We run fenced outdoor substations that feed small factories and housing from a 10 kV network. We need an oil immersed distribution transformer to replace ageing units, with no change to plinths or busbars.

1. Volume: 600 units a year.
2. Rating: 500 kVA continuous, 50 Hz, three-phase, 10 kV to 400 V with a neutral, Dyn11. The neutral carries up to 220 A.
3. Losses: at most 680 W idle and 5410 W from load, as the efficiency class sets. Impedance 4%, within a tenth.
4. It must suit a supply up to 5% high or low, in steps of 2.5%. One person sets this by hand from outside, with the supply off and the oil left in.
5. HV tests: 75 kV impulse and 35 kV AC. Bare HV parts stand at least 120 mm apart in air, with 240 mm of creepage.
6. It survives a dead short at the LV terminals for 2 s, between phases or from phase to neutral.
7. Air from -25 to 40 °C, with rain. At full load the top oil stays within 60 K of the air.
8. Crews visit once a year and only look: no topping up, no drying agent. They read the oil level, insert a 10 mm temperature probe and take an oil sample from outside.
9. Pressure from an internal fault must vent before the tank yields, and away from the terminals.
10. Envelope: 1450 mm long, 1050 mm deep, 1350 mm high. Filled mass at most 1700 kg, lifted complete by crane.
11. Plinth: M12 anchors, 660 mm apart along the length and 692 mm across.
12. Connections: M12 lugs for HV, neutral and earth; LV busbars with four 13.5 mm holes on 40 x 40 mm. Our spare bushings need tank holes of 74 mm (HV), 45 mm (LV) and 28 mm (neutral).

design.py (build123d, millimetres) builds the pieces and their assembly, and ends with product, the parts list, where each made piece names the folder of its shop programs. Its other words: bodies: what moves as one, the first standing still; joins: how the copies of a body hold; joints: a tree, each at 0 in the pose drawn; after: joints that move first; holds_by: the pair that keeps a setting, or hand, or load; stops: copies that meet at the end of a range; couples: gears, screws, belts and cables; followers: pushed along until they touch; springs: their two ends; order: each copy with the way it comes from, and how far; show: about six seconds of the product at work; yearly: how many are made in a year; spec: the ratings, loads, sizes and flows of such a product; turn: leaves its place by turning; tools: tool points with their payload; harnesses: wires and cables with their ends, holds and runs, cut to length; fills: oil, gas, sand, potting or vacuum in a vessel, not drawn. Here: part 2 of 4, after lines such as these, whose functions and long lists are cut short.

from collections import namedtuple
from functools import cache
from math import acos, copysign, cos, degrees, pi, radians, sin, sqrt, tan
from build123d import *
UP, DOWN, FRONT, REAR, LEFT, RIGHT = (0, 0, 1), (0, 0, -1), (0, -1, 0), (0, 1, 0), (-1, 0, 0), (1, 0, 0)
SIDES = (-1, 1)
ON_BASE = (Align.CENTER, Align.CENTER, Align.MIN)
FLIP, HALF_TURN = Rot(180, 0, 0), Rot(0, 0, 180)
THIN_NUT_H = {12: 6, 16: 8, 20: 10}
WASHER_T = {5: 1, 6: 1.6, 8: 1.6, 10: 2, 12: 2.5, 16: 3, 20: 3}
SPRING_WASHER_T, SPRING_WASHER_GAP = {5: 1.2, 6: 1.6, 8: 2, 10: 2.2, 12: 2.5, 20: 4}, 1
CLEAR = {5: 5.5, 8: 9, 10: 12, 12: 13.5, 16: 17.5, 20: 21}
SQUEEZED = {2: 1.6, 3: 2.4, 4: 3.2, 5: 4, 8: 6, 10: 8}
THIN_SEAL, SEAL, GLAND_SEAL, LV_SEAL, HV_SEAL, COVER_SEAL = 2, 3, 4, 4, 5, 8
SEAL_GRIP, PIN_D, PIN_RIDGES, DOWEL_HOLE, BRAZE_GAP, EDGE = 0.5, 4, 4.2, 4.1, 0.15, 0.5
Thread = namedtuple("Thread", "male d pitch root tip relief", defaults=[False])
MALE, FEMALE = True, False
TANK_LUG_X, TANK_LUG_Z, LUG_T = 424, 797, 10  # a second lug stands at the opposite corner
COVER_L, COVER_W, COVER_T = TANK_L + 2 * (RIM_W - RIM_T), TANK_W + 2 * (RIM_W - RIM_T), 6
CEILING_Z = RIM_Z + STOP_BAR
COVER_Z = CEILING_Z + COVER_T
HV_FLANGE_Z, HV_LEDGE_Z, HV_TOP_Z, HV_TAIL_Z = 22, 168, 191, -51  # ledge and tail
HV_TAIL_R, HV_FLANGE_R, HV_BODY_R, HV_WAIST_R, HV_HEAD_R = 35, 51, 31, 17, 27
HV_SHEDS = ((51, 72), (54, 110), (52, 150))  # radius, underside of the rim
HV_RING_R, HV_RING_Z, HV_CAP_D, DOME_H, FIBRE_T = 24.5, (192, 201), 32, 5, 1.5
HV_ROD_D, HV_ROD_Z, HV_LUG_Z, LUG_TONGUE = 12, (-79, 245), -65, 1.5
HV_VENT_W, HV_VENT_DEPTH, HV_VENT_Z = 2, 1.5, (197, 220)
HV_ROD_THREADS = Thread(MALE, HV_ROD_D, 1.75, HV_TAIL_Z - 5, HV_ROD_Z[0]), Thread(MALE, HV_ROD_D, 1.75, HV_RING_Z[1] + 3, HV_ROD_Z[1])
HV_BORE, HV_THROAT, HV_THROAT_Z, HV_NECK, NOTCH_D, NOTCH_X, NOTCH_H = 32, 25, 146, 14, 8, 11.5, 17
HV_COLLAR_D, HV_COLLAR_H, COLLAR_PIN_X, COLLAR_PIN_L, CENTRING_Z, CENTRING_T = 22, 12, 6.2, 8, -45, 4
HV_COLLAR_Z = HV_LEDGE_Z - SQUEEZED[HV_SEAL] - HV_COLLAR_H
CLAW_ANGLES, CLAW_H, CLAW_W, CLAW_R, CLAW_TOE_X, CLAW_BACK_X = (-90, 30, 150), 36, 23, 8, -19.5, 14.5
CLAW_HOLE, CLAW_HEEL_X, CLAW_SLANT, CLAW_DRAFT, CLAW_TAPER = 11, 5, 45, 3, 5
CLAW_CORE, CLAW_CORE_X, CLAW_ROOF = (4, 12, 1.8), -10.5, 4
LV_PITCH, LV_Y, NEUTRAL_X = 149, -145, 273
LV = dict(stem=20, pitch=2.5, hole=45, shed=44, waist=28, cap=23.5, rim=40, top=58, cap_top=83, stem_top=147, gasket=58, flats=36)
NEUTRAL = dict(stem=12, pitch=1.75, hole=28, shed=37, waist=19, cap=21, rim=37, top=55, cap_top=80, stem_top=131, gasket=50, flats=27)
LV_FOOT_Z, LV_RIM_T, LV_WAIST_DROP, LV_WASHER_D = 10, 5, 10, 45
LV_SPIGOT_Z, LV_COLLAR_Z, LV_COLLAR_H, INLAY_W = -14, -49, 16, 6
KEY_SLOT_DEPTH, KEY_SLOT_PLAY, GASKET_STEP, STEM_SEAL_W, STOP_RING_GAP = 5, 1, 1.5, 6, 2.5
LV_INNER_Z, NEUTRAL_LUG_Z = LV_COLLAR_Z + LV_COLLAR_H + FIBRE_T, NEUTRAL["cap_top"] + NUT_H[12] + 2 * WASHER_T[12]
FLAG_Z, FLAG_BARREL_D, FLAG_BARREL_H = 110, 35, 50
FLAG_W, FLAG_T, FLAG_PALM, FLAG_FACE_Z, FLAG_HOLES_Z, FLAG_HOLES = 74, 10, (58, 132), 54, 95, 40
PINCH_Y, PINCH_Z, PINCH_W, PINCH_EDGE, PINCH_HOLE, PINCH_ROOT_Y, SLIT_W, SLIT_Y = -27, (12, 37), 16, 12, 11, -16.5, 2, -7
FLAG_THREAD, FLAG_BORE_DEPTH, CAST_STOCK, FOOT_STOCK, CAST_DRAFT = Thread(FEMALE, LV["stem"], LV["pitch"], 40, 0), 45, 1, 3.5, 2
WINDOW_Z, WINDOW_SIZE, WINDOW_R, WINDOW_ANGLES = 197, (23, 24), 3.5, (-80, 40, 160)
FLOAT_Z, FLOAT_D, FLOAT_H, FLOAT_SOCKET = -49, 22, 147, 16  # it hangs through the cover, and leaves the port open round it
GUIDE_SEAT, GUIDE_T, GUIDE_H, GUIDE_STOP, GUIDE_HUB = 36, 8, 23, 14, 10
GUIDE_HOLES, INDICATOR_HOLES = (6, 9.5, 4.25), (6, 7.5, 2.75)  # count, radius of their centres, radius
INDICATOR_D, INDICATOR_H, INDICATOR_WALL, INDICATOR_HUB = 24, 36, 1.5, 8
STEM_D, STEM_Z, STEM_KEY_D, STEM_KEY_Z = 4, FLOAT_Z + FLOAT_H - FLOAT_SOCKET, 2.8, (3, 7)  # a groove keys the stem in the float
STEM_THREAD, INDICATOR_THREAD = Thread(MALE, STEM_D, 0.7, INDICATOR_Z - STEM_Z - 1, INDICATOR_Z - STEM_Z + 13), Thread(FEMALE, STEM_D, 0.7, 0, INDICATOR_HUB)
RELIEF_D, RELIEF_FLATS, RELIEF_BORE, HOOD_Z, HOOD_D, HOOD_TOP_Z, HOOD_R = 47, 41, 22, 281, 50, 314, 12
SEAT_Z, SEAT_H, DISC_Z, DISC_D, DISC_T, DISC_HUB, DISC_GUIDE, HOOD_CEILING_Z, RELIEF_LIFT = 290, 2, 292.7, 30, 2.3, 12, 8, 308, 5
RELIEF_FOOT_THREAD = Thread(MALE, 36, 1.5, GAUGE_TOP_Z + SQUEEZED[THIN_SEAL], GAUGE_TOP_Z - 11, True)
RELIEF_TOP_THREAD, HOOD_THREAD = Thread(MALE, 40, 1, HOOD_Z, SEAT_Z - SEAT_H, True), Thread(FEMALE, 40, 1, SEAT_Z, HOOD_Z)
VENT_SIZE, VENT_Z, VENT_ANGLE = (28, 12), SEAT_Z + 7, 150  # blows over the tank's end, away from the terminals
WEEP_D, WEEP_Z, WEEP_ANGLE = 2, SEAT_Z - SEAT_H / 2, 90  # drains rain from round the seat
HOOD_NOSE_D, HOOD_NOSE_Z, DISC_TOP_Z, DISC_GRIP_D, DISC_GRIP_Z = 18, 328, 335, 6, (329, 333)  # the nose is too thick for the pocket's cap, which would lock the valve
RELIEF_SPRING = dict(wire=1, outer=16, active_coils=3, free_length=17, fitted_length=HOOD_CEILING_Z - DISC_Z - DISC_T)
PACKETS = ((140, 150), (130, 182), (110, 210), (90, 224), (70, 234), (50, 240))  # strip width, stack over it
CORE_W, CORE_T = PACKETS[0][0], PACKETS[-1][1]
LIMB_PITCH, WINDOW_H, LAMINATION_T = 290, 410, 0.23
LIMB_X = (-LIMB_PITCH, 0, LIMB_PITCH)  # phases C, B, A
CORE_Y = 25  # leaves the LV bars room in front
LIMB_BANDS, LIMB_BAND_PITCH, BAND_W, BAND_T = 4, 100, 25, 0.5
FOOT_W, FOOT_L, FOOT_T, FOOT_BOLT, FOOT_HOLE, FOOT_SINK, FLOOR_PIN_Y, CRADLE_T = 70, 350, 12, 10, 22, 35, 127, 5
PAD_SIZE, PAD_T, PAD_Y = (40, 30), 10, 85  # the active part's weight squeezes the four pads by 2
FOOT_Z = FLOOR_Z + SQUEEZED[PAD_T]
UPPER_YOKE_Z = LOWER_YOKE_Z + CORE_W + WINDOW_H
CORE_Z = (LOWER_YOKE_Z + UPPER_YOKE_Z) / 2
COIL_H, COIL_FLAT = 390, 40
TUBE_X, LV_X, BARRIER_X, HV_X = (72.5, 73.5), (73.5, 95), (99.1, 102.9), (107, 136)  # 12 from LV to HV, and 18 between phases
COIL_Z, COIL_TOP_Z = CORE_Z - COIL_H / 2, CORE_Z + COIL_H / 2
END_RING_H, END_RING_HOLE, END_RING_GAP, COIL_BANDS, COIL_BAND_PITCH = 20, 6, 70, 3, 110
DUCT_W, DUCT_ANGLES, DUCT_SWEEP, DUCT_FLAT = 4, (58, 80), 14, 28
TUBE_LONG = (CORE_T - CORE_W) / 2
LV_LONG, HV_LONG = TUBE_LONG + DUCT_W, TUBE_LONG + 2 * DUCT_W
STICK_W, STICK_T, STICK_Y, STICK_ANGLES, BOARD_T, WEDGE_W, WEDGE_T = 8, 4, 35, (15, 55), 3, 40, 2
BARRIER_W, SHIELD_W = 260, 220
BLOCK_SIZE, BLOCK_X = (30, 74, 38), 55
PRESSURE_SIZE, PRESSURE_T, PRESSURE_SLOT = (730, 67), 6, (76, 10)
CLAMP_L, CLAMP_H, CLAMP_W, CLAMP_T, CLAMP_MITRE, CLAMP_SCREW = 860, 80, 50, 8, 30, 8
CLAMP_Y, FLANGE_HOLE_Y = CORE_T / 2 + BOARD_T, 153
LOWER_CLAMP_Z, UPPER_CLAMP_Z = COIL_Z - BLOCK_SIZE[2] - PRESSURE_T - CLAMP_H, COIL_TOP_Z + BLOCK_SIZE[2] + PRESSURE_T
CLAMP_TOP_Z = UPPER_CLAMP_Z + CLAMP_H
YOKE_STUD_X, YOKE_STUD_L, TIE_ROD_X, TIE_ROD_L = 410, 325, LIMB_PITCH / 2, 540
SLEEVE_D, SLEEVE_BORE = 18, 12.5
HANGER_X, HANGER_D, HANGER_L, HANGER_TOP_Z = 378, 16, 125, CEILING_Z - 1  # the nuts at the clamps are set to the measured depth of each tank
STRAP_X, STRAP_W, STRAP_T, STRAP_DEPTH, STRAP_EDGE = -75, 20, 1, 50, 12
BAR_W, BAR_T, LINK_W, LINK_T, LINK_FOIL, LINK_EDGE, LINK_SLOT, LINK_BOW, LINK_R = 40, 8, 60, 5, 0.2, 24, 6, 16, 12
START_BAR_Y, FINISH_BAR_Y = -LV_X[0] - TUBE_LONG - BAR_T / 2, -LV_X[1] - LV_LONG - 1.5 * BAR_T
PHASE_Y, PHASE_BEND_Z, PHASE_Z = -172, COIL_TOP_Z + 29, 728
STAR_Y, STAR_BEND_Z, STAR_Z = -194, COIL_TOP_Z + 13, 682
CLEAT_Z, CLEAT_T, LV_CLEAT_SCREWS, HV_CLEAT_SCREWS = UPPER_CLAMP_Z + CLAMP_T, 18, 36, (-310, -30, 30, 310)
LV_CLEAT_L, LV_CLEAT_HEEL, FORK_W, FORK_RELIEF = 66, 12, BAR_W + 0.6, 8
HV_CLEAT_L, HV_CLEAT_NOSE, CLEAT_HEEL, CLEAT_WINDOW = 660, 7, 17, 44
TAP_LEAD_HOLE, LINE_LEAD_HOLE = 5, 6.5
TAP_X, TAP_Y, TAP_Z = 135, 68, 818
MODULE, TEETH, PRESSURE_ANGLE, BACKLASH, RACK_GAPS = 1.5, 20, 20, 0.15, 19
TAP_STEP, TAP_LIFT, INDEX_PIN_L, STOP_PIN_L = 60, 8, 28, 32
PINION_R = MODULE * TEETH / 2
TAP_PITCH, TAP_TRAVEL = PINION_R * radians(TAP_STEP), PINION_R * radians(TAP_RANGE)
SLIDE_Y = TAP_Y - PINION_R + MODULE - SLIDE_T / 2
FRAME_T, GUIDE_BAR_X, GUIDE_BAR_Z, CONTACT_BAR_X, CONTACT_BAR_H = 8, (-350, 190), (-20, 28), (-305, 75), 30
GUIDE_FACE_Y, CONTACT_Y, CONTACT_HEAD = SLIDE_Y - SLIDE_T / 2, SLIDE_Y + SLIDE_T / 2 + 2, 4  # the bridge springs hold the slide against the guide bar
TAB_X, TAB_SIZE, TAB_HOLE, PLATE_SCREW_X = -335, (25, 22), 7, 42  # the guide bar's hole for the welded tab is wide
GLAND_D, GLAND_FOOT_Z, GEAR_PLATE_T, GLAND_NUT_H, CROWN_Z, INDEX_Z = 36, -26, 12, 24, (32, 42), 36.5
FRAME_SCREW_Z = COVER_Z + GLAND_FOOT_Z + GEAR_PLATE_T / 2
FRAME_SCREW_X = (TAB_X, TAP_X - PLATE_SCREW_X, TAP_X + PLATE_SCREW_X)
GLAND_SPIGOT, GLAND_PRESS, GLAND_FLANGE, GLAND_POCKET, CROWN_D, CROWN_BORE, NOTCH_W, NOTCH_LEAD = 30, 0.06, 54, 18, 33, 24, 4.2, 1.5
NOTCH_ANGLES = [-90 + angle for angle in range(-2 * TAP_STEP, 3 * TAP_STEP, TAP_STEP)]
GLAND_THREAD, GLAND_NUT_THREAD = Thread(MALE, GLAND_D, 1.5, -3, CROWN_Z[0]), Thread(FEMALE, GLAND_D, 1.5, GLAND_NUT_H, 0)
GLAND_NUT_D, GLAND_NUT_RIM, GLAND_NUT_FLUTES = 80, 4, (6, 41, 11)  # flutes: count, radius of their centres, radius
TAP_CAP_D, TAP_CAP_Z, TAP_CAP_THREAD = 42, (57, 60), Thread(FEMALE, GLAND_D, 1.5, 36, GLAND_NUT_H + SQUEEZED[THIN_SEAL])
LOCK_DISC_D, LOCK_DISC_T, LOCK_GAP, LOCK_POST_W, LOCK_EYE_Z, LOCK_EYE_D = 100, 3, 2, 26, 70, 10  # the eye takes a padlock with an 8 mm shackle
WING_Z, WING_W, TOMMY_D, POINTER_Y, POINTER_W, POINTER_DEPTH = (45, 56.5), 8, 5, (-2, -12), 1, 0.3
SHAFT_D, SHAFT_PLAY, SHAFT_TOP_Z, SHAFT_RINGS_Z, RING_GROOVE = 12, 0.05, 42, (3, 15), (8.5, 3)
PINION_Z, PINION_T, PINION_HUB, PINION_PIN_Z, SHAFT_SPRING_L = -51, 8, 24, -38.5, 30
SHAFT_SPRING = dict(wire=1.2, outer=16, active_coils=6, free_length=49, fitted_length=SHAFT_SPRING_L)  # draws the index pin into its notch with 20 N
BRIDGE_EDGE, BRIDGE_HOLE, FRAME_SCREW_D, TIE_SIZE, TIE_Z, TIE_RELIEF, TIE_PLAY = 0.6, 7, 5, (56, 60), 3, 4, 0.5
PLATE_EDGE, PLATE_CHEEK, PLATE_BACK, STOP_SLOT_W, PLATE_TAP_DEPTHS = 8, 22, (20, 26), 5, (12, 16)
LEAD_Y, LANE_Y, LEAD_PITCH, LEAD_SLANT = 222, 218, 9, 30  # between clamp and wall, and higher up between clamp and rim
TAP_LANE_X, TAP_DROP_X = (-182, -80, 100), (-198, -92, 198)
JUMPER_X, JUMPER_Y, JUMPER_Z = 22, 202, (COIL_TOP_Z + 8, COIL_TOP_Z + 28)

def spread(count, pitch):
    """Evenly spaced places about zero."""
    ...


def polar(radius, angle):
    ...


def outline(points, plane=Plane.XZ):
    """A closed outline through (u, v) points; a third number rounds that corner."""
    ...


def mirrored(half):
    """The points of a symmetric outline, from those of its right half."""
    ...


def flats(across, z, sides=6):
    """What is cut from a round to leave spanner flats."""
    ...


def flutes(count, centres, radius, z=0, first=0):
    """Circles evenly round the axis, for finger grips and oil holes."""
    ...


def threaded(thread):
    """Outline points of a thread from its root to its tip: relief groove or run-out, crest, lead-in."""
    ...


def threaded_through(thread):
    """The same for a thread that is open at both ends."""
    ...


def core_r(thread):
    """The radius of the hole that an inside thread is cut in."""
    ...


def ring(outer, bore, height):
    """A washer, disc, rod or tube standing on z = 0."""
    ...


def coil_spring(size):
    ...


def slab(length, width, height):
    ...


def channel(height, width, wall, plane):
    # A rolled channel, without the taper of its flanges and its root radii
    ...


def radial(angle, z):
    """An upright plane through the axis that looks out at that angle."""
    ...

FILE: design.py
def make_float_guide():
    # Brazed against the step in the tube; its lower hub stops the float well under the holes that a fault's surge passes
    r, hub, bore = (GUIDE_SEAT - BRAZE_GAP) / 2, GUIDE_HUB / 2, STEM_D / 2 + 0.25
    with BuildPart() as part:
        revolve(outline([(bore, -GUIDE_STOP), (hub - EDGE, -GUIDE_STOP), (hub, EDGE - GUIDE_STOP), (hub, 0), (r, 0), (r, GUIDE_T), (hub, GUIDE_T),
                         (hub, GUIDE_H - EDGE), (hub - EDGE, GUIDE_H), (bore, GUIDE_H)]), Axis.Z)
        extrude(flutes(*GUIDE_HOLES), GUIDE_T, mode=Mode.SUBTRACT)
    return part.part


def make_float():
    stem, r, low = make_float_stem(), FLOAT_D / 2, FLOAT_SOCKET - FLOAT_H
    with BuildPart() as part:
        revolve(outline([(0, low), (r, low, 4), (r, FLOAT_SOCKET, 4), (0, FLOAT_SOCKET)]), Axis.Z)
        add(stem, mode=Mode.SUBTRACT)
    return part.part


def make_float_stem():
    r, key, (low, high) = STEM_D / 2, STEM_KEY_D / 2, STEM_KEY_Z
    with BuildPart() as part:
        revolve(outline([(0, 0), (r, 0), (r, low), (key, low), (key, high), (r, high), *threaded(STEM_THREAD), (0, STEM_THREAD.tip)]), Axis.Z)
    return part.part


def make_indicator():
    with BuildPart() as part:
        Cylinder(INDICATOR_D / 2, INDICATOR_H, align=ON_BASE)
        with Locations((0, 0, INDICATOR_H)):
            CounterBoreHole(INDICATOR_THREAD.d / 2, INDICATOR_D / 2 - INDICATOR_WALL, INDICATOR_H - INDICATOR_HUB)
        extrude(flutes(*INDICATOR_HOLES), INDICATOR_HUB, mode=Mode.SUBTRACT)  # a surge passes through the cup as well as round it
    return part.part


def make_relief_gasket():
    return ring(RELIEF_FOOT_THREAD.d + 7, RELIEF_FOOT_THREAD.d, THIN_SEAL)


def make_relief_body():
    r, bore, z = RELIEF_D / 2, RELIEF_BORE / 2, RELIEF_FOOT_THREAD.root
    with BuildPart() as part:
        revolve(outline([(bore, RELIEF_FOOT_THREAD.tip), *threaded(RELIEF_FOOT_THREAD)[::-1], (r - 2.5, z), (r, z + 1.5), (r, HOOD_Z), *threaded(RELIEF_TOP_THREAD),
                         (bore + 2.5, SEAT_Z - SEAT_H), (bore + 1.5, SEAT_Z), (bore, SEAT_Z)]), Axis.Z)
        extrude(flats(RELIEF_FLATS, z), HOOD_Z - z, mode=Mode.SUBTRACT)
    return part.part


def make_relief_seal():
    return ring(DISC_D, 0, SEAL)  # a soft face that the spring holds on the seat


def make_relief_disc():
    # Lifted by the groove, it lets the air out of the gauge
    r, hub, stem, neck = DISC_D / 2, DISC_HUB / 2, DISC_GUIDE / 2 - 0.05, DISC_GRIP_D / 2
    shoulder, low, high, top = [z - DISC_Z for z in (HOOD_CEILING_Z - RELIEF_LIFT, *DISC_GRIP_Z, DISC_TOP_Z)]
    with BuildPart() as part:
        revolve(outline([(0, 0), (r, 0), (r, DISC_T - EDGE), (r - EDGE, DISC_T), (hub, DISC_T), (hub, shoulder - EDGE), (hub - EDGE, shoulder), (stem, shoulder),
                         (stem, low), (neck, low), (neck, high), (stem, high), (stem, top - EDGE), (stem - EDGE, top), (0, top)]), Axis.Z)
    return part.part


def make_relief_spring():
    return coil_spring(RELIEF_SPRING)


def make_relief_hood():
    r, room, guide, nose = HOOD_D / 2, core_r(HOOD_THREAD), DISC_GUIDE / 2, HOOD_NOSE_D / 2
    with BuildPart() as part:
        revolve(outline([*threaded(HOOD_THREAD), (r, HOOD_Z), (r, HOOD_TOP_Z, HOOD_R), (nose, HOOD_TOP_Z), (nose, HOOD_NOSE_Z - EDGE), (nose - EDGE, HOOD_NOSE_Z), (guide, HOOD_NOSE_Z),
                         (guide, HOOD_CEILING_Z), (room, HOOD_CEILING_Z, 5), (room, HOOD_THREAD.root)]), Axis.Z)
        with BuildSketch(radial(VENT_ANGLE, VENT_Z)):
            RectangleRounded(*VENT_SIZE, WINDOW_R)
        with BuildSketch(radial(WEEP_ANGLE, WEEP_Z)):
            Circle(WEEP_D / 2)
        extrude(amount=r, mode=Mode.SUBTRACT)
    return part.part


# HV bushing, 12 kV 250 A, with the tail of bushing 24/250

def make_hv_porcelain():
    body, foot, bore, throat, neck = HV_BODY_R, SQUEEZED[HV_SEAL], HV_BORE / 2, HV_THROAT / 2, HV_NECK / 2
    flange = [(HV_TAIL_R - 4, HV_TAIL_Z, 4), (HV_TAIL_R, -2 * COVER_T), (HV_TAIL_R, foot), (HV_FLANGE_R, foot, 3), (HV_FLANGE_R, HV_FLANGE_Z, 4), (body, HV_FLANGE_Z, 6)]
    sheds = [p for r, z in HV_SHEDS[:-1] for p in ((body, z + 2, 4), (r, z - 1, 3), (r, z + 6, 3), (body, z + 13, 5))]
    r, z = HV_SHEDS[-1]
    crown = [(body, z + 2, 4), (r, z - 1, 3), (r, z + 6, 3), (HV_WAIST_R, z + 25, 5), (HV_WAIST_R, z + 31, 3), (HV_HEAD_R, z + 33, 3.5), (HV_HEAD_R, HV_TOP_Z, 4.5)]
    inside = [(neck, HV_TOP_Z), (neck, HV_LEDGE_Z), (throat, HV_LEDGE_Z), (throat, HV_THROAT_Z), (bore, HV_THROAT_Z), (bore, HV_TAIL_Z)]
    with BuildPart() as part:
        revolve(outline(flange + sheds + crown + inside), Axis.Z)
        with Locations((NOTCH_X, 0, HV_THROAT_Z)):
            Cylinder(NOTCH_D / 2, NOTCH_H, align=ON_BASE, mode=Mode.SUBTRACT)  # takes the pin that keeps the rod from turning
    return part.part


def make_hv_gasket():
    return ring(2 * HV_FLANGE_R - 4, 2 * HV_TAIL_R + 1, HV_SEAL)


def make_hv_rod_seal():
    return ring(HV_THROAT - 1, HV_ROD_D - SEAL_GRIP, HV_SEAL)


def stud(lower, upper):
    """A drawn rod with a thread at each end."""
    with BuildPart() as part:
        revolve(outline([(0, lower.tip), *threaded(lower)[::-1], *threaded(upper), (0, upper.tip)]), Axis.Z)
    return part.part


def make_hv_rod():
    # The bushing fills under vacuum with the tank. To vent it later, oil is pumped in at the drain, the nut is slackened
    # and the rod pushed down until its groove bridges the upper seal
    rod, (low, high) = stud(*HV_ROD_THREADS), HV_VENT_Z  # stud M12
    with BuildPart() as part:
        add(rod)
        with BuildSketch(radial(90, (low + high) / 2).offset(HV_ROD_D / 2)):
            SlotOverall(high - low, HV_VENT_W, rotation=90)
        extrude(amount=-HV_VENT_DEPTH, mode=Mode.SUBTRACT)
    return part.part


def make_hv_collar():
    with BuildPart() as part:
        Cylinder(HV_COLLAR_D / 2, HV_COLLAR_H, align=ON_BASE)
        chamfer(part.edges().filter_by(GeomType.CIRCLE), EDGE)
        Hole((HV_ROD_D + BRAZE_GAP) / 2)
        with BuildSketch(radial(0, HV_COLLAR_H / 2)):
            Circle(PIN_D / 2)
        extrude(amount=HV_COLLAR_D, mode=Mode.SUBTRACT)
    return part.part


def make_hv_rod_sleeve():
    return ring(SLEEVE_D, SLEEVE_BORE, HV_COLLAR_Z - CENTRING_Z - CENTRING_T)


def make_centring_ring():
    # Holds the rod in the middle of the porcelain's tail; oil passes by the notches
    r = HV_BORE / 2 - EDGE
    with BuildPart() as part:
        Cylinder(r, CENTRING_T, align=ON_BASE)
        Hole(HV_ROD_D / 2 + 0.05)
        extrude(flutes(3, r, 4.5), CENTRING_T, mode=Mode.SUBTRACT)
    return part.part


def make_hv_top_ring():
    """A porcelain ring that covers the upper seal and squeezes it onto the rod."""
    bore, recess, seat, (low, top) = HV_NECK / 2, HV_THROAT / 2 + 1, HV_TOP_Z + SQUEEZED[HV_SEAL], HV_RING_Z
    with BuildPart() as part:
        revolve(outline([(bore, seat), (recess, seat, 1), (recess, low), (HV_RING_R, low, 2.5), (HV_RING_R, top, 3), (bore, top)]), Axis.Z)
    return part.part


def make_hv_fibre_washer():
    return fibre_washer(HV_CAP_D - 2, HV_ROD_D)


def domed_washer(outer, stem):
    """Spreads a nut's load over the porcelain, and sheds rain."""
    r, bore = outer / 2, (stem + EDGE) / 2
    with BuildPart() as part:
        revolve(outline([(bore, 0), (r, 0), (r, 1.5, 1.5), (r - DOME_H, DOME_H), (bore, DOME_H)]), Axis.Z)
    return part.part


def make_hv_cap():
    return domed_washer(HV_CAP_D, HV_ROD_D)


def make_claw():
    """Its toe (toward -x) bears on the porcelain's flange and its heel on the cover; the die parts under the toe."""
    parting, head, front = Plane.XY.offset(HV_FLANGE_Z), CLAW_H - HV_FLANGE_Z, CLAW_BACK_X - CLAW_W
    with BuildPart() as part:
        with BuildSketch(parting), Locations(((CLAW_TOE_X + CLAW_BACK_X) / 2, 0)):
            RectangleRounded(CLAW_BACK_X - CLAW_TOE_X, CLAW_W, CLAW_R)
        extrude(amount=head, taper=CLAW_DRAFT)
        with BuildSketch(parting), Locations((CLAW_BACK_X - CLAW_W / 2, 0)):
            RectangleRounded(CLAW_W, CLAW_W, CLAW_R)
        extrude(amount=-HV_FLANGE_Z, taper=CLAW_TAPER)
        with BuildSketch(parting), Locations((CLAW_TOE_X / 2, 0)):
            SlotCenterToCenter(-CLAW_TOE_X, CLAW_HOLE)  # lets it slip in under the sheds
        extrude(amount=-HV_FLANGE_Z, taper=-CLAW_DRAFT, mode=Mode.SUBTRACT)
        extrude(outline([(CLAW_HEEL_X, 0), (front, (CLAW_HEEL_X - front) * tan(radians(CLAW_SLANT))), (front, 0)]), CLAW_W, both=True, mode=Mode.SUBTRACT)
        with BuildSketch(parting):
            Circle(CLAW_HOLE / 2)
        extrude(amount=head, taper=-CLAW_DRAFT, mode=Mode.SUBTRACT)
        with BuildSketch(parting), Locations((CLAW_CORE_X, 0)):
            RectangleRounded(*CLAW_CORE)
        extrude(amount=head - CLAW_ROOF, taper=CLAW_DRAFT, mode=Mode.SUBTRACT)
        fillet(part.edges(Select.LAST).group_by(Axis.Z)[-1], 1)
        fillet(part.faces().sort_by(Axis.Z)[-1].outer_wire().edges(), 1)
    return part.part


# LV bushings 1/630 and neutral bushing 1/250: two porcelains grip the cover, drawn together by the stem

def outer_porcelain(size):
    bore, spigot, foot, shed, rim, top = size["stem"] / 2 + 1.5, size["hole"] / 2 - 1, SQUEEZED[LV_SEAL], size["shed"], size["rim"], size["top"]
    step = size["gasket"] / 2 - EDGE  # centres the gasket
    base = [(bore, LV_SPIGOT_Z), (spigot, LV_SPIGOT_Z, 1.5), (spigot, foot - GASKET_STEP), (step, foot - GASKET_STEP, 1), (step, foot),
            (shed, foot, 3), (shed, LV_FOOT_Z, 8), (size["waist"], rim - LV_WAIST_DROP, 3)]
    head = [(shed, rim - LV_RIM_T / 2, 3), (shed, rim + LV_RIM_T / 2, 4), (size["cap"] + 1, top - 3, 4), (size["cap"], top), (bore, top)]
    with BuildPart() as part:
        revolve(outline(base + head), Axis.Z)
    return part.part


def inner_porcelain(size):
    bore, recess, low, top = size["stem"] / 2 + 1.5, size["hole"] / 2 + 0.5, LV_INNER_Z - KEY_SLOT_DEPTH, -COVER_T - BOARD_T
    with BuildPart() as part:
        revolve(outline([(bore, low), (size["cap"] + 3, low, 3), (size["shed"] - 3, top - 14, 4), (size["shed"] - 3, top, 2),
                         (recess, top), (recess, top - 7, 2), (bore, top - 7)]), Axis.Z)
        with Locations((0, 0, low)):
            Box(2 * size["shed"], size["flats"] + KEY_SLOT_PLAY, KEY_SLOT_DEPTH, align=ON_BASE, mode=Mode.SUBTRACT)  # keeps the collar's hexagon from turning
    return part.part


def porcelain_cap(size):
    bore, low, top = size["stem"] / 2 + 1, size["top"] + SQUEEZED[LV_SEAL], size["cap_top"] - FIBRE_T
    with BuildPart() as part:
        revolve(outline([(bore, low), (size["cap"], low, 2), (size["cap"], top, 3), (bore, top)]), Axis.Z)
    return part.part


def stem_threads(size):
    d, pitch = size["stem"], size["pitch"]
    joint = LINK_T + WASHER_T[d] + SPRING_WASHER_T[d] + 2 * THIN_NUT_H[d]
    return Thread(MALE, d, pitch, LV_COLLAR_Z - 2, LV_COLLAR_Z - joint - 3), Thread(MALE, d, pitch, size["cap_top"] - 5, size["stem_top"])


def stem_collar(size):
    # Its hexagon keys the stem in the inner porcelain, and takes a spanner when the link's nuts are tightened
    with BuildPart() as part:
        with BuildSketch():
            RegularPolygon(size["flats"] / 2, 6, major_radius=False)
            Circle((size["stem"] + BRAZE_GAP) / 2, mode=Mode.SUBTRACT)
        extrude(amount=LV_COLLAR_H)
    return part.part


def fibre_washer(outer, stem):
    return ring(outer, stem + EDGE, FIBRE_T)  # keeps metal off the porcelain


def flange_gasket(size):
    """So narrow that the stem seats it: 11 kN (45 N m) on M20, 5 kN (12 N m) on M12."""
    return ring(2 * size["shed"] - 4, size["gasket"], LV_SEAL)


def cushion(size):
    return ring(2 * size["shed"] - 6, size["hole"] - 1, BOARD_T)  # keeps the inner porcelain off the cover


def stem_seal(size):
    return ring(size["stem"] + 2 * STEM_SEAL_W, size["stem"] - SEAL_GRIP, LV_SEAL)


def stop_ring(size):
    """Limits the stem seal's squeeze, and passes the rest of the nut's force on to the flange gasket."""
    return ring(2 * size["cap"] - 3, size["stem"] + 2 * (STEM_SEAL_W + STOP_RING_GAP), SQUEEZED[LV_SEAL])


def make_lv_porcelain():
    return outer_porcelain(LV)


def make_lv_inner_porcelain():
    return inner_porcelain(LV)


def make_lv_cap():
    return porcelain_cap(LV)


def make_lv_stem():
    return stud(*stem_threads(LV))


def make_lv_collar():
    return stem_collar(LV)


def make_lv_fibre_washer():
    return fibre_washer(LV["flats"], LV["stem"])


def make_lv_washer():
    return domed_washer(LV_WASHER_D, LV["stem"])


def make_lv_gasket():
    return flange_gasket(LV)


def make_lv_cushion():
    return cushion(LV)


def make_lv_stem_seal():
    return stem_seal(LV)


def make_lv_stop_ring():
    return stop_ring(LV)


def make_neutral_porcelain():
    return outer_porcelain(NEUTRAL)


def make_neutral_inner_porcelain():
    return inner_porcelain(NEUTRAL)


def make_neutral_cap():
    return porcelain_cap(NEUTRAL)


def make_neutral_stem():
    return stud(*stem_threads(NEUTRAL))


def make_neutral_collar():
    return stem_collar(NEUTRAL)


def make_neutral_fibre_washer():
    return fibre_washer(NEUTRAL["flats"], NEUTRAL["stem"])


def make_neutral_gasket():
    return flange_gasket(NEUTRAL)


def make_neutral_cushion():
    return cushion(NEUTRAL)


def make_neutral_stem_seal():
    return stem_seal(NEUTRAL)


def make_neutral_stop_ring():
    return stop_ring(NEUTRAL)


def flag_casting():
    """Barrel, palm and pinch lug, drafted from the parting at y = 0, with stock on the faces that are milled."""
    r, (low, high), neck, foot = FLAG_BARREL_D / 2, FLAG_PALM, FLAG_BARREL_D / 2 - 1, CAST_STOCK - FOOT_STOCK
    cheek, tip, top = PINCH_W / 2 + 1.2 * CAST_STOCK, PINCH_Y - PINCH_EDGE, FLAG_BARREL_H - 1
    lean, face = -tip * tan(radians(CAST_DRAFT)), FLAG_T / 2 + CAST_STOCK
    with BuildPart() as lug:
        with BuildSketch() as section:
            Circle(r)
            Polygon(*mirrored([(cheek, tip), (cheek + lean, 0)]), align=None)
            fillet(section.vertices().group_by(Axis.Y)[1], 2)
        extrude(amount=top, both=True)
        extrude(outline([(0, foot), (0, top), (tip, top - lean), (tip, foot + lean)], Plane.YZ), r, both=True, mode=Mode.INTERSECT)
    with BuildPart() as part:
        revolve(outline([(0, -FOOT_STOCK), (r, foot), (r, FLAG_BARREL_H), (r - 3, low), (0, low)]), Axis.Z)
        extrude(outline(mirrored([(r + 1, -FOOT_STOCK), (r + 1, FLAG_BARREL_H), (face, low - 4, 4), (face, low)]), Plane.YZ), FLAG_W, both=True, mode=Mode.INTERSECT)
        extrude(outline(mirrored([(neck, FLAG_BARREL_H - 4), (neck, low, 3), (FLAG_W / 2, low, 4), (FLAG_W / 2, high, 4)])), face, both=True, taper=CAST_DRAFT)
        add(lug.part)
    return part.part


def make_flag():
    """A slit barrel, screwed on the M20 stem and pinched by two bolts, under a palm with the holes of a bar end 80."""
    casting, (low, high), bore = flag_casting(), FLAG_PALM, core_r(FLAG_THREAD)
    with BuildPart() as part:
        add(casting)
        split(bisect_by=Plane.XY)
        for side, outer in zip(SIDES, (Align.MAX, Align.MIN)):
            with Locations((0, side * FLAG_T / 2, FLAG_FACE_Z)):
                Box(2 * FLAG_W, FLAG_T, high, align=(Align.CENTER, outer, Align.MIN), mode=Mode.SUBTRACT)
            with Locations((side * PINCH_W / 2, PINCH_ROOT_Y)):
                Box(PINCH_W, FLAG_W, low, align=(outer, Align.MAX, Align.MIN), mode=Mode.SUBTRACT)
        revolve(outline([(0, FLAG_BORE_DEPTH + bore * tan(radians(20))), (bore, FLAG_BORE_DEPTH),
                         (bore, FLAG_THREAD.root), *threaded(FLAG_THREAD), (0, 0)]), Axis.Z, mode=Mode.SUBTRACT)
        with Locations((0, SLIT_Y)):
            Box(SLIT_W, FLAG_W, low, align=(Align.CENTER, Align.MAX, Align.MIN), mode=Mode.SUBTRACT)
        with Locations(Plane.YZ), Locations(*[(PINCH_Y, z) for z in PINCH_Z]):
            Hole(PINCH_HOLE / 2)
        with Locations(Plane.XZ), Locations((0, FLAG_HOLES_Z)), GridLocations(FLAG_HOLES, FLAG_HOLES, 2, 2):
            Hole(CLEAR[12] / 2)
    return part.part


# Core and clamping frame

def stacked(strip):
    """Packets of mitred strips along y; strip gives the outline from half the strip's width."""
    # Each mitre is the mean line of a step lap: five sheets, each 3 further on, bridge one another's joints
    with BuildPart() as part:
        for width, stack in PACKETS:
            extrude(outline(strip(width / 2)), stack / 2, both=True)
    return part.part


def make_lower_yoke():
    return stacked(lambda h: mirrored([(0, 0), (h, h), (LIMB_PITCH - h, h), (LIMB_PITCH + h, -h)]))


def make_upper_yoke():
    yoke = stacked(lambda h: mirrored([(0, 0), (h, -h), (LIMB_PITCH - h, -h), (LIMB_PITCH + h, h)]))
    with BuildPart() as part:
        add(yoke)
        with Locations((STRAP_X, -PACKETS[-2][1] / 2, CLAMP_TOP_Z - STRAP_DEPTH - UPPER_YOKE_Z)):
            Box(STRAP_W, STRAP_T, STRAP_DEPTH, align=(Align.CENTER, Align.MAX, Align.MIN), mode=Mode.SUBTRACT)  # the sheets part for the earth strap
    return part.part


def make_outer_limb():
    end = UPPER_YOKE_Z - CORE_Z
    return stacked(lambda h: [(h, -end - h), (h, end + h), (-h, end - h), (-h, h - end)])


def make_centre_limb():
    end = UPPER_YOKE_Z - CORE_Z
    return stacked(lambda h: mirrored([(0, -end), (h, h - end), (h, end - h), (0, end)]))


def make_limb_band():
    """Resin-bonded glass tape, drawn tight over the corners of the packets."""
    steps = [(width / 2, stack / 2) for width, stack in PACKETS]
    limb = outline(mirrored([*[(x, -y) for x, y in reversed(steps)], *steps]), Plane.XY)
    with BuildPart() as part:
        with BuildSketch():
            offset(limb, BAND_T, kind=Kind.INTERSECTION)
            add(limb, mode=Mode.SUBTRACT)
        extrude(amount=BAND_W / 2, both=True)
    return part.part


def yoke_clamp(lower_holes, upper_holes):
    """A channel with its back on y = 0; the holes in its flanges are (x, diameter)."""
    with BuildPart() as part:
        extrude(channel(CLAMP_H, CLAMP_W, CLAMP_T, Plane.YZ), CLAMP_L / 2, both=True)
        extrude(outline(mirrored([(CLAMP_L / 2, 0), (CLAMP_L / 2 - CLAMP_W * tan(radians(CLAMP_MITRE)), CLAMP_W)]), Plane.XY), CLAMP_H, dir=UP, mode=Mode.INTERSECT)  # passes the rim's knees
        with BuildSketch(Plane.XZ), Locations(*[(side * YOKE_STUD_X, CLAMP_H / 2) for side in SIDES]):
            Circle(CLEAR[16] / 2)
        extrude(amount=-CLAMP_T, mode=Mode.SUBTRACT)
        for z, holes in ((0, lower_holes), (CLAMP_H - CLAMP_T, upper_holes)):
            with BuildSketch(Plane.XY.offset(z)):
                for x, d in holes:
                    with Locations((x, FLANGE_HOLE_Y - CLAMP_Y)):
                        Circle(d / 2)
            extrude(amount=CLAMP_T, mode=Mode.SUBTRACT)
    return part.part


TIE_HOLES = [(side * TIE_ROD_X, CLEAR[12]) for side in SIDES]
HANGER_HOLES = [(side * HANGER_X, CLEAR[16]) for side in SIDES]
LV_CLEAT_SCREW_X = [x + dx for x in LIMB_X for dx in spread(2, LV_CLEAT_SCREWS)]


def make_lower_clamp():
    return yoke_clamp([(side * LIMB_PITCH, CLEAR[FOOT_BOLT]) for side in SIDES], TIE_HOLES)


def make_lv_clamp():
    return yoke_clamp(TIE_HOLES + [(-x, CLAMP_SCREW) for x in LV_CLEAT_SCREW_X], HANGER_HOLES + [(-STRAP_X, CLAMP_SCREW)])


def make_hv_clamp():
    return yoke_clamp(TIE_HOLES + [(x, CLAMP_SCREW) for x in HV_CLEAT_SCREWS], HANGER_HOLES)


def make_clamp_liner():
    return slab(2 * LIMB_PITCH + CORE_W, BOARD_T, CLAMP_H)


def make_tie_sleeve():
    return ring(SLEEVE_D, SLEEVE_BORE, COIL_H + 2 * BLOCK_SIZE[2])


def make_core_foot():
    with BuildPart() as part:
        Box(FOOT_W, FOOT_L, FOOT_T, align=ON_BASE)
        with GridLocations(0, 2 * FLANGE_HOLE_Y, 1, 2):
            Hole(FOOT_BOLT / 2)
        with Locations(Plane.YX), GridLocations(2 * FLOOR_PIN_Y, 0, 2, 1):
            CounterSinkHole(FOOT_HOLE / 2, FOOT_SINK / 2, counter_sink_angle=90)  # clears the floor pin's weld
    return part.part


def make_foot_pad():
    """Gives, so that the cover lands on its stop bars while the floor carries the active part."""
    return slab(*PAD_SIZE, PAD_T)


def make_yoke_cradle():
    height, end = LOWER_CLAMP_Z - FOOT_Z - FOOT_T, CLAMP_Y + CLAMP_W
    with BuildPart() as part:
        with BuildSketch(Plane.YZ):
            Rectangle(2 * end, height, align=(Align.CENTER, Align.MIN))
            for width, stack in PACKETS[:4]:
                with Locations((0, CRADLE_T + CORE_W / 2)):
                    Rectangle(stack + 2, width, mode=Mode.SUBTRACT)
        extrude(amount=FOOT_W / 2, both=True)
        with GridLocations(0, 2 * FLANGE_HOLE_Y, 1, 2):
            Hole(CLEAR[FOOT_BOLT] / 2)
        with GridLocations(0, 2 * FLOOR_PIN_Y, 1, 2):
            Hole(FOOT_HOLE / 2)
    return part.part


def make_earth_strap():
    t, hole = STRAP_T, PACKETS[-2][1] / 2 - FLANGE_HOLE_Y
    with BuildPart() as part:
        extrude(outline([(0, -STRAP_DEPTH), (0, t, 2 * t), (hole - STRAP_EDGE, t), (hole - STRAP_EDGE, 0), (-t, 0, t), (-t, -STRAP_DEPTH)], Plane.YZ), STRAP_W / 2, both=True)
        with Locations((0, hole, t)):
            Hole(CLEAR[8] / 2)
    return part.part


# Coils and their insulation

def coil_face(half, long, front=0, bar=0, over=0):
    """The outline of a layer: front is what lies under it there, bar what it is drawn over."""
    r, end = half - COIL_FLAT / 2, half + long
    nose = -end - front - bar
    ramp = [(COIL_FLAT / 2, nose), (half, nose + r * tan(acos(r / (r + bar))), r)] if bar else [(half, nose, r)]
    face = outline(mirrored([*ramp, (half, end, r)]), Plane.XY)
    with BuildSketch() as sketch:
        offset(face, over) if over else add(face)
    return sketch.sketch


def over_lv(half):
    """An outline that runs round the LV coil and its finish bar."""
    return coil_face(LV_X[1], LV_LONG, BAR_T, BAR_T, half - LV_X[1])


def over_hv(over=0):
    return coil_face(HV_X[1] + over, HV_LONG, 2 * BAR_T)


def wound(inside, outside, height):
    with BuildPart() as part:
        extrude(outside, height, dir=UP)
        extrude(inside, height, dir=UP, mode=Mode.SUBTRACT)
    return part.part


def coil_ends(long, front):
    """The middle between the corner centres at the rear and at the front of a coil, with y pointing out."""
    return [Pos(0, long + COIL_FLAT / 2), HALF_TURN * Pos(0, long + COIL_FLAT / 2 + front)]


def round_corners(ends, angles):
    """Each corner's centre, with x pointing out at those angles from the coil's side."""
    return [end * Pos(side * COIL_FLAT / 2, 0) * Rot(0, 0, 90 + side * (angle - 90)) for end in ends for side in SIDES for angle in angles]


def duct_line(halves, long, front):
    """The ends and the corner radius of a winding's middle layer."""
    return coil_ends(long - DUCT_W / 2, front), (sum(halves) - COIL_FLAT) / 2


LV_DUCTS, HV_DUCTS = duct_line(LV_X, LV_LONG, BAR_T), duct_line(HV_X, HV_LONG, 2 * BAR_T)


def ducted(winding, ends, r):
    """Oil ducts between the two middle layers, outside the core's window."""
    with BuildLine() as middle:
        CenterArc((0, 0), r, -DUCT_SWEEP / 2, DUCT_SWEEP)
    with BuildPart() as part:
        add(winding)
        with BuildSketch():
            with Locations(*round_corners(ends, DUCT_ANGLES)):
                SlotArc(middle.line.edge(), DUCT_W)
            with Locations(*[end * Pos(0, r) for end in ends]):
                SlotOverall(DUCT_FLAT, DUCT_W)
        extrude(amount=COIL_H, mode=Mode.SUBTRACT)
    return part.part


def make_limb_tube():
    return wound(*[coil_face(half, TUBE_LONG) for half in TUBE_X], COIL_H)


def make_limb_wedge():
    """Driven in once the coil is on; props the limb tube on the core against the inward push of a short circuit."""
    return slab(WEDGE_T, WEDGE_W, COIL_H)


def make_lv_coil():
    """Copper foil wound with epoxy paper: it starts on the phase riser, in its bore, and ends on the star riser, on its outside."""
    return ducted(wound(coil_face(LV_X[0], TUBE_LONG, bar=BAR_T), coil_face(LV_X[1], LV_LONG, BAR_T), COIL_H), *LV_DUCTS)


def make_duct_stick():
    return slab(STICK_T, STICK_W, COIL_H)


def make_barrier_tube():
    """Has an oil duct on each side, and stands 20 past each end of the HV layers."""
    return wound(*[over_lv(half) for half in BARRIER_X], COIL_H)


def make_hv_coil():
    """Enamelled flat wire in ten layers with epoxy paper, two tap steps over the rated turns; it starts and ends at its top."""
    return ducted(wound(over_lv(HV_X[0]), over_hv(), COIL_H - 2 * END_RING_H), *HV_DUCTS)


def make_end_ring():
    """Spreads the blocks' pressure over the HV layers; two holes lie over each duct, and the leads leave by the gap."""
    blank, (ends, r) = wound(over_lv(HV_X[0]), over_hv(), END_RING_H), HV_DUCTS
    angles = [angle + turn for angle in DUCT_ANGLES for turn in spread(2, DUCT_SWEEP / 2)]
    with BuildPart() as part:
        add(blank)
        with BuildSketch():
            Rectangle(END_RING_GAP, 2 * HV_X[1], align=(Align.CENTER, Align.MIN))
            with Locations(*[corner * Pos(r, 0) for corner in round_corners(ends, angles)], *[ends[1] * Pos(x, r) for x in spread(2, DUCT_FLAT / 2)]):
                Circle(END_RING_HOLE / 2)
        extrude(amount=END_RING_H, mode=Mode.SUBTRACT)
    return part.part


def make_coil_band():
    """Glass tape that holds the outer layer against the outward push of a short circuit."""
    return wound(over_hv(), over_hv(BAND_T), BAND_W)


def make_coil_block():
    return slab(*BLOCK_SIZE)


def make_pressure_plate():
    """Lies between a clamp and its six blocks, and screens the leads from the steel."""
    with BuildPart() as part:
        with BuildSketch():
            with Locations((0, CLAMP_Y)):
                RectangleRounded(*PRESSURE_SIZE, 6, align=(Align.CENTER, Align.MIN))
            with Locations((0, FLANGE_HOLE_Y)):
                with GridLocations(2 * TIE_ROD_X, 0, 2, 1):
                    Circle(CLEAR[12] / 2, mode=Mode.SUBTRACT)
                with GridLocations(LIMB_PITCH, 0, 3, 1):
                    SlotOverall(*PRESSURE_SLOT, mode=Mode.SUBTRACT)  # clears the tips of the cleat screws
        extrude(amount=PRESSURE_T)
    return part.part


def make_phase_barrier():
    return slab(BOARD_T, BARRIER_W, WINDOW_H - 4 * BOARD_T)


def make_yoke_shield():
    return slab(LIMB_PITCH - CORE_W - 4, SHIELD_W, BOARD_T)


# LV bars and lead cleats

def riser(start_y, y, bend_z, lap_z):
    """Up along the foil's end, forward under the clamp and up again to a brazed lap."""
    h, t, out, bend, top = BAR_T / 2, BAR_T, y - CORE_Y - start_y, bend_z - COIL_Z, lap_z + BAR_W / 2 - COIL_Z
    with BuildPart() as part:
        extrude(outline([(h, 0), (h, bend + h, 2 * t), (out + h, bend + h, t), (out + h, top), (out - h, top),
                         (out - h, bend - h, 2 * t), (-h, bend - h, t), (-h, 0)], Plane.YZ), BAR_W / 2, both=True)
    return part.part


def make_phase_riser():
    return riser(START_BAR_Y, PHASE_Y, PHASE_BEND_Z, PHASE_Z)


def make_star_riser():
    return riser(FINISH_BAR_Y, STAR_Y, STAR_BEND_Z, STAR_Z)


def make_star_bar():
    return slab(2 * LIMB_PITCH + BAR_W, BAR_T, BAR_W)


def make_cross_bar():
    """Carries an outer phase in under its bushing."""
    return slab(LIMB_PITCH - LV_PITCH + LINK_W, BAR_T, BAR_W)


def make_link_pad():
    return slab(LINK_W, BAR_T, BAR_W)


PHASE_LAP, STAR_LAP = (PHASE_Y - 1.5 * BAR_T, PHASE_Z), (STAR_Y - 1.5 * BAR_T, STAR_Z)


def link(lap, size, width, bow):
    """Loose copper foils, press-welded at both ends: from its lap, in a bow that gives, to a slotted tab under a bushing's collar."""
    y, z, h, t, r = LV_Y - lap[0], COVER_Z + LV_COLLAR_Z - lap[1], BAR_W / 2, LINK_T, LINK_R

    def side(off):
        foot, knee, tab = off - t / 2, h + r / 2 + off * tan(radians(45 / 2)), z - t / 2 - off
        return [(foot, -h), (foot, knee, r + off), (foot - bow, knee + bow, r - off), (foot - bow, tab, 2 * r - off), (y + LINK_EDGE, tab)]

    with BuildPart() as part:
        extrude(outline([*side(t / 2), *side(-t / 2)[::-1]], Plane.YZ), width / 2, both=True)  # the foils as one body
        with BuildSketch(Plane.XY.offset(z)), Locations((0, y)):
            SlotCenterToCenter(LINK_SLOT, CLEAR[size["stem"]])
        extrude(amount=-t, mode=Mode.SUBTRACT)
    return part.part


def make_phase_link():
    return link(PHASE_LAP, LV, LINK_W, LINK_BOW)

def make_neutral_link():
    return link(STAR_LAP, NEUTRAL, BAR_W, LINK_BOW / 2)


def make_lv_cleat():
    """A fork, pushed onto the phase riser once the bars are brazed: a short circuit drives the riser into it."""
    out = CORE_Y - FLANGE_HOLE_Y - PHASE_Y
    with BuildPart() as part:
        with BuildSketch():
            with Locations((0, -BAR_T / 2)):
                RectangleRounded(LV_CLEAT_L, BAR_T / 2 + out + LV_CLEAT_HEEL, 4, align=(Align.CENTER, Align.MIN))
            Rectangle(FORK_W, BAR_T, mode=Mode.SUBTRACT)
            with Locations((0, BAR_T / 2)), GridLocations(FORK_W - FORK_RELIEF, 0, 2, 1):
                Circle(FORK_RELIEF / 2, mode=Mode.SUBTRACT)
            with Locations((0, out)), GridLocations(LV_CLEAT_SCREWS, 0, 2, 1):
                Circle(CLEAR[8] / 2, mode=Mode.SUBTRACT)
        extrude(amount=CLEAT_T)
    return part.part


def make_hv_cleat():
    out = LEAD_Y - CORE_Y - FLANGE_HOLE_Y
    with BuildPart() as part:
        with BuildSketch():
            with Locations((0, -CLEAT_HEEL)):
                RectangleRounded(HV_CLEAT_L, CLEAT_HEEL + out + HV_CLEAT_NOSE, 6, align=(Align.CENTER, Align.MIN))
            with GridLocations(2 * TIE_ROD_X, 0, 2, 1):
                RectangleRounded(CLEAT_WINDOW, CLEAT_WINDOW, 8, mode=Mode.SUBTRACT)
            with Locations(*[(x, 0) for x in HV_CLEAT_SCREWS]):
                Circle(CLEAR[8] / 2, mode=Mode.SUBTRACT)
            with Locations(*[(x, out) for x in TAP_DROP_X]), GridLocations(LEAD_PITCH, 0, 6, 1):
                Circle(TAP_LEAD_HOLE / 2, mode=Mode.SUBTRACT)
            with Locations(*[(x, out) for x in LIMB_X]):
                Circle(LINE_LEAD_HOLE / 2, mode=Mode.SUBTRACT)
        extrude(amount=CLEAT_T)
    return part.part


def make_jumper_cleat():
    """A coil block that the delta jumpers run through."""
    with BuildPart() as part:
        Box(*BLOCK_SIZE, align=ON_BASE)
        with Locations(Plane.YZ), Locations(*[(JUMPER_Y - CORE_Y - FLANGE_HOLE_Y, z - COIL_TOP_Z) for z in JUMPER_Z]):
            Hole(TAP_LEAD_HOLE / 2)
    return part.part


# Tap changer: the head measures z from the cover's top face, the frame from the line of the contacts

def make_tap_gland():
    spigot, flange, bore, pocket, crown, room = (GLAND_SPIGOT + GLAND_PRESS) / 2, GLAND_FLANGE / 2, SHAFT_D / 2, GLAND_POCKET / 2, CROWN_D / 2, CROWN_BORE / 2
    foot, (low, top), seat = GLAND_FOOT_Z, CROWN_Z, -COVER_T - SQUEEZED[GLAND_SEAL]
    shoulder, spring = foot + GEAR_PLATE_T, foot - TAP_LIFT + SHAFT_SPRING_L
    outside = [(spigot - EDGE, foot), (spigot, foot + 1), (spigot, shoulder), (flange, shoulder), (flange, seat), (GLAND_D / 2, seat),
               *threaded(GLAND_THREAD)[:-1], (crown, low), (crown, top)]
    inside = [(room, top), (room, low - 1), (bore + 1, low - 1), (bore, low - 4), (bore, spring), (pocket, spring), (pocket, foot)]  # the cone leads the O-rings in
    with BuildPart() as part:
        revolve(outline(outside + inside), Axis.Z)
        with BuildSketch(*[radial(angle, top) for angle in NOTCH_ANGLES]):
            Polygon(*mirrored([(NOTCH_W / 2, INDEX_Z - PIN_D / 2 - top), (NOTCH_W / 2, -NOTCH_LEAD), (NOTCH_W / 2 + NOTCH_LEAD, 0)]), align=None)  # a notch for each position
        extrude(amount=GLAND_D, mode=Mode.SUBTRACT)
    return part.part


def make_gland_gasket():
    return ring(GLAND_FLANGE, GLAND_D, GLAND_SEAL)


def make_gland_nut():
    r, rim, h = GLAND_NUT_D / 2, GLAND_NUT_RIM, GLAND_NUT_H
    with BuildPart() as part:
        revolve(outline([*threaded_through(GLAND_NUT_THREAD), (r - EDGE, 0), (r, EDGE), (r, rim), (r - 2, rim), (r - 2, h - 7), (TAP_CAP_D / 2 + 3, h)]), Axis.Z)
        extrude(flutes(*GLAND_NUT_FLUTES, z=rim, first=30), h, mode=Mode.SUBTRACT)
    return part.part


def make_tap_cap():
    r, room, (ceiling, top) = TAP_CAP_D / 2, core_r(TAP_CAP_THREAD), TAP_CAP_Z
    with BuildPart() as part:
        revolve(outline([*threaded(TAP_CAP_THREAD), (r, TAP_CAP_THREAD.tip), (r, top, 3), (0, top), (0, ceiling), (room, ceiling), (room, TAP_CAP_THREAD.root)]), Axis.Z)
    return part.part


def make_tap_cap_seal():
    return ring(TAP_CAP_D, GLAND_D, THIN_SEAL)  # keeps rain out of the notches


def make_lock_disc():
    return ring(LOCK_DISC_D, 0, LOCK_DISC_T)  # welded on the tap cap, which it also turns


def make_lock_post():
    """A padlock through its eye lies over the disc's edge, so that the tap cap can't rise past the handle."""
    with BuildPart() as part:
        with BuildSketch(Plane.YZ):
            Rectangle(LOCK_POST_W, LOCK_EYE_Z, align=(Align.CENTER, Align.MIN))
            with Locations((0, LOCK_EYE_Z)):
                Circle(LOCK_POST_W / 2)
                Circle(LOCK_EYE_D / 2, mode=Mode.SUBTRACT)
        extrude(amount=LUG_T)
    return part.part


def handle_blank():
    hub, r, bore, foot, (low, top) = CROWN_BORE / 2 - EDGE, CROWN_D / 2, SHAFT_D / 2, CROWN_Z[0] - EDGE, WING_Z
    with BuildPart() as part:
        revolve(outline([(bore, foot), (hub, foot), (hub, low + 1), (r, low + 1), (r, top, 3), (0, top), (0, SHAFT_TOP_Z + 1), (bore, SHAFT_TOP_Z + 1)]), Axis.Z)
    return part.part


def make_tap_handle():
    blank, r, (low, top) = handle_blank(), CROWN_D / 2, WING_Z
    with BuildPart() as part:
        add(blank)
        with Locations(*[(side * (WING_W + r) / 2, 0, low) for side in SIDES]):
            Box(r, 3 * r, top, align=ON_BASE, mode=Mode.SUBTRACT)
        with BuildSketch(Plane.XY.offset(top)), Locations((0, sum(POINTER_Y) / 2)):
            SlotCenterToCenter(POINTER_Y[0] - POINTER_Y[1], POINTER_W, rotation=90)  # the engraved line on the wing points at the notch
        extrude(amount=-POINTER_DEPTH, mode=Mode.SUBTRACT)
        with Locations(Plane((0, 0, INDEX_Z), z_dir=FRONT)):
            Hole(PIN_D / 2)
        with Locations(radial(0, (low + top) / 2)):
            Hole(TOMMY_D / 2)  # for a bar, if the switch has stood for years
    return part.part


def make_tap_shaft():
    root, width = RING_GROOVE
    with BuildPart() as part:
        with Locations((0, 0, PINION_Z)):
            Cylinder((SHAFT_D - SHAFT_PLAY) / 2, SHAFT_TOP_Z - PINION_Z, align=ON_BASE)
        chamfer(part.edges().filter_by(GeomType.CIRCLE), 0.8)
        with BuildSketch(Plane.XZ), Locations(*[(SHAFT_D / 2, z) for z in SHAFT_RINGS_Z]):
            Rectangle(SHAFT_D - root, width)  # O-ring 8.5 x 2, greased and squeezed 12%
        revolve(axis=Axis.Z, mode=Mode.SUBTRACT)
        with Locations(*[Plane((0, 0, z), z_dir=FRONT) for z in (INDEX_Z, PINION_PIN_Z)]):
            Hole(PIN_D / 2)
    return part.part


def tooth_gap():
    """The involute gap between two teeth, on the x axis."""
    base = PINION_R * cos(radians(PRESSURE_ANGLE))
    involute = lambda r: tan(acos(base / r)) - acos(base / r)
    half = lambda r: degrees((pi * MODULE / 2 + BACKLASH) / (2 * PINION_R) + involute(r) - involute(PINION_R))
    flank = [polar(r, half(r)) for r in (base, PINION_R - MODULE / 2, PINION_R, PINION_R + MODULE / 2, PINION_R + 1.2 * MODULE)]
    other, root = [(x, -y) for x, y in flank], polar(PINION_R - 1.25 * MODULE, half(base))
    with BuildSketch() as sketch:
        with BuildLine():
            Spline(*flank)
            Line(flank[-1], other[-1])
            Spline(*other)
            Polyline(other[0], (root[0], -root[1]), root, flank[0])
        make_face()
    return sketch.sketch


def make_tap_pinion():
    gap = tooth_gap()
    with BuildPart() as part:
        with BuildSketch():
            Circle(PINION_R + MODULE)
            with PolarLocations(0, TEETH, 180 / TEETH):
                add(gap, mode=Mode.SUBTRACT)
        extrude(amount=PINION_T)
        Cylinder(PINION_HUB / 2, GLAND_FOOT_Z - TAP_LIFT - PINION_Z, align=ON_BASE)
        Hole(SHAFT_D / 2)
        with Locations(Plane((0, 0, PINION_PIN_Z - PINION_Z), z_dir=FRONT)):
            Hole(PIN_D / 2)
    return part.part


def make_shaft_spring():
    return coil_spring(SHAFT_SPRING)


def make_gear_plate():
    front, half = GUIDE_FACE_Y - TAP_Y, PLATE_SCREW_X + PLATE_EDGE
    with BuildPart() as part:
        extrude(outline(mirrored([(half, front), (half, front + PLATE_CHEEK, 6), (*PLATE_BACK, 12)]), Plane.XY), GEAR_PLATE_T, dir=UP)
        Hole(GLAND_SPIGOT / 2)
        with BuildSketch(), Locations((0, SLIDE_Y - TAP_Y)):
            SlotOverall(2 * TAP_TRAVEL + PIN_D, STOP_SLOT_W)  # its ends stop the slide
        extrude(amount=GEAR_PLATE_T, mode=Mode.SUBTRACT)
        with Locations(*[Plane((side * PLATE_SCREW_X, front, GEAR_PLATE_T / 2), z_dir=FRONT) for side in SIDES]):
            CounterBoreHole(2.1, FRAME_SCREW_D / 2, *PLATE_TAP_DEPTHS)
    return part.part


def make_switch_tab():
    with BuildPart() as part:
        with BuildSketch(Plane.XZ):
            with Locations((0, CEILING_Z - FRAME_SCREW_Z)):
                Rectangle(*TAB_SIZE, align=(Align.CENTER, Align.MAX))
            Circle(FRAME_SCREW_D / 2, mode=Mode.SUBTRACT)
        extrude(amount=-LUG_T)
    return part.part


def frame_bar(ends, edges, holes):
    """The holes are (x, z, diameter)."""
    with BuildPart() as part:
        with BuildSketch(Plane.XZ):
            with Locations((ends[0], edges[0])):
                Rectangle(ends[1] - ends[0], edges[1] - edges[0], align=Align.MIN)
            for x, z, d in holes:
                with Locations((x, z)):
                    Circle(d / 2, mode=Mode.SUBTRACT)
        extrude(amount=-FRAME_T)
    return part.part


def make_guide_bar():
    return frame_bar(GUIDE_BAR_X, GUIDE_BAR_Z, [(x, FRAME_SCREW_Z - TAP_Z, TAB_HOLE if x == TAB_X else CLEAR[FRAME_SCREW_D]) for x in FRAME_SCREW_X])
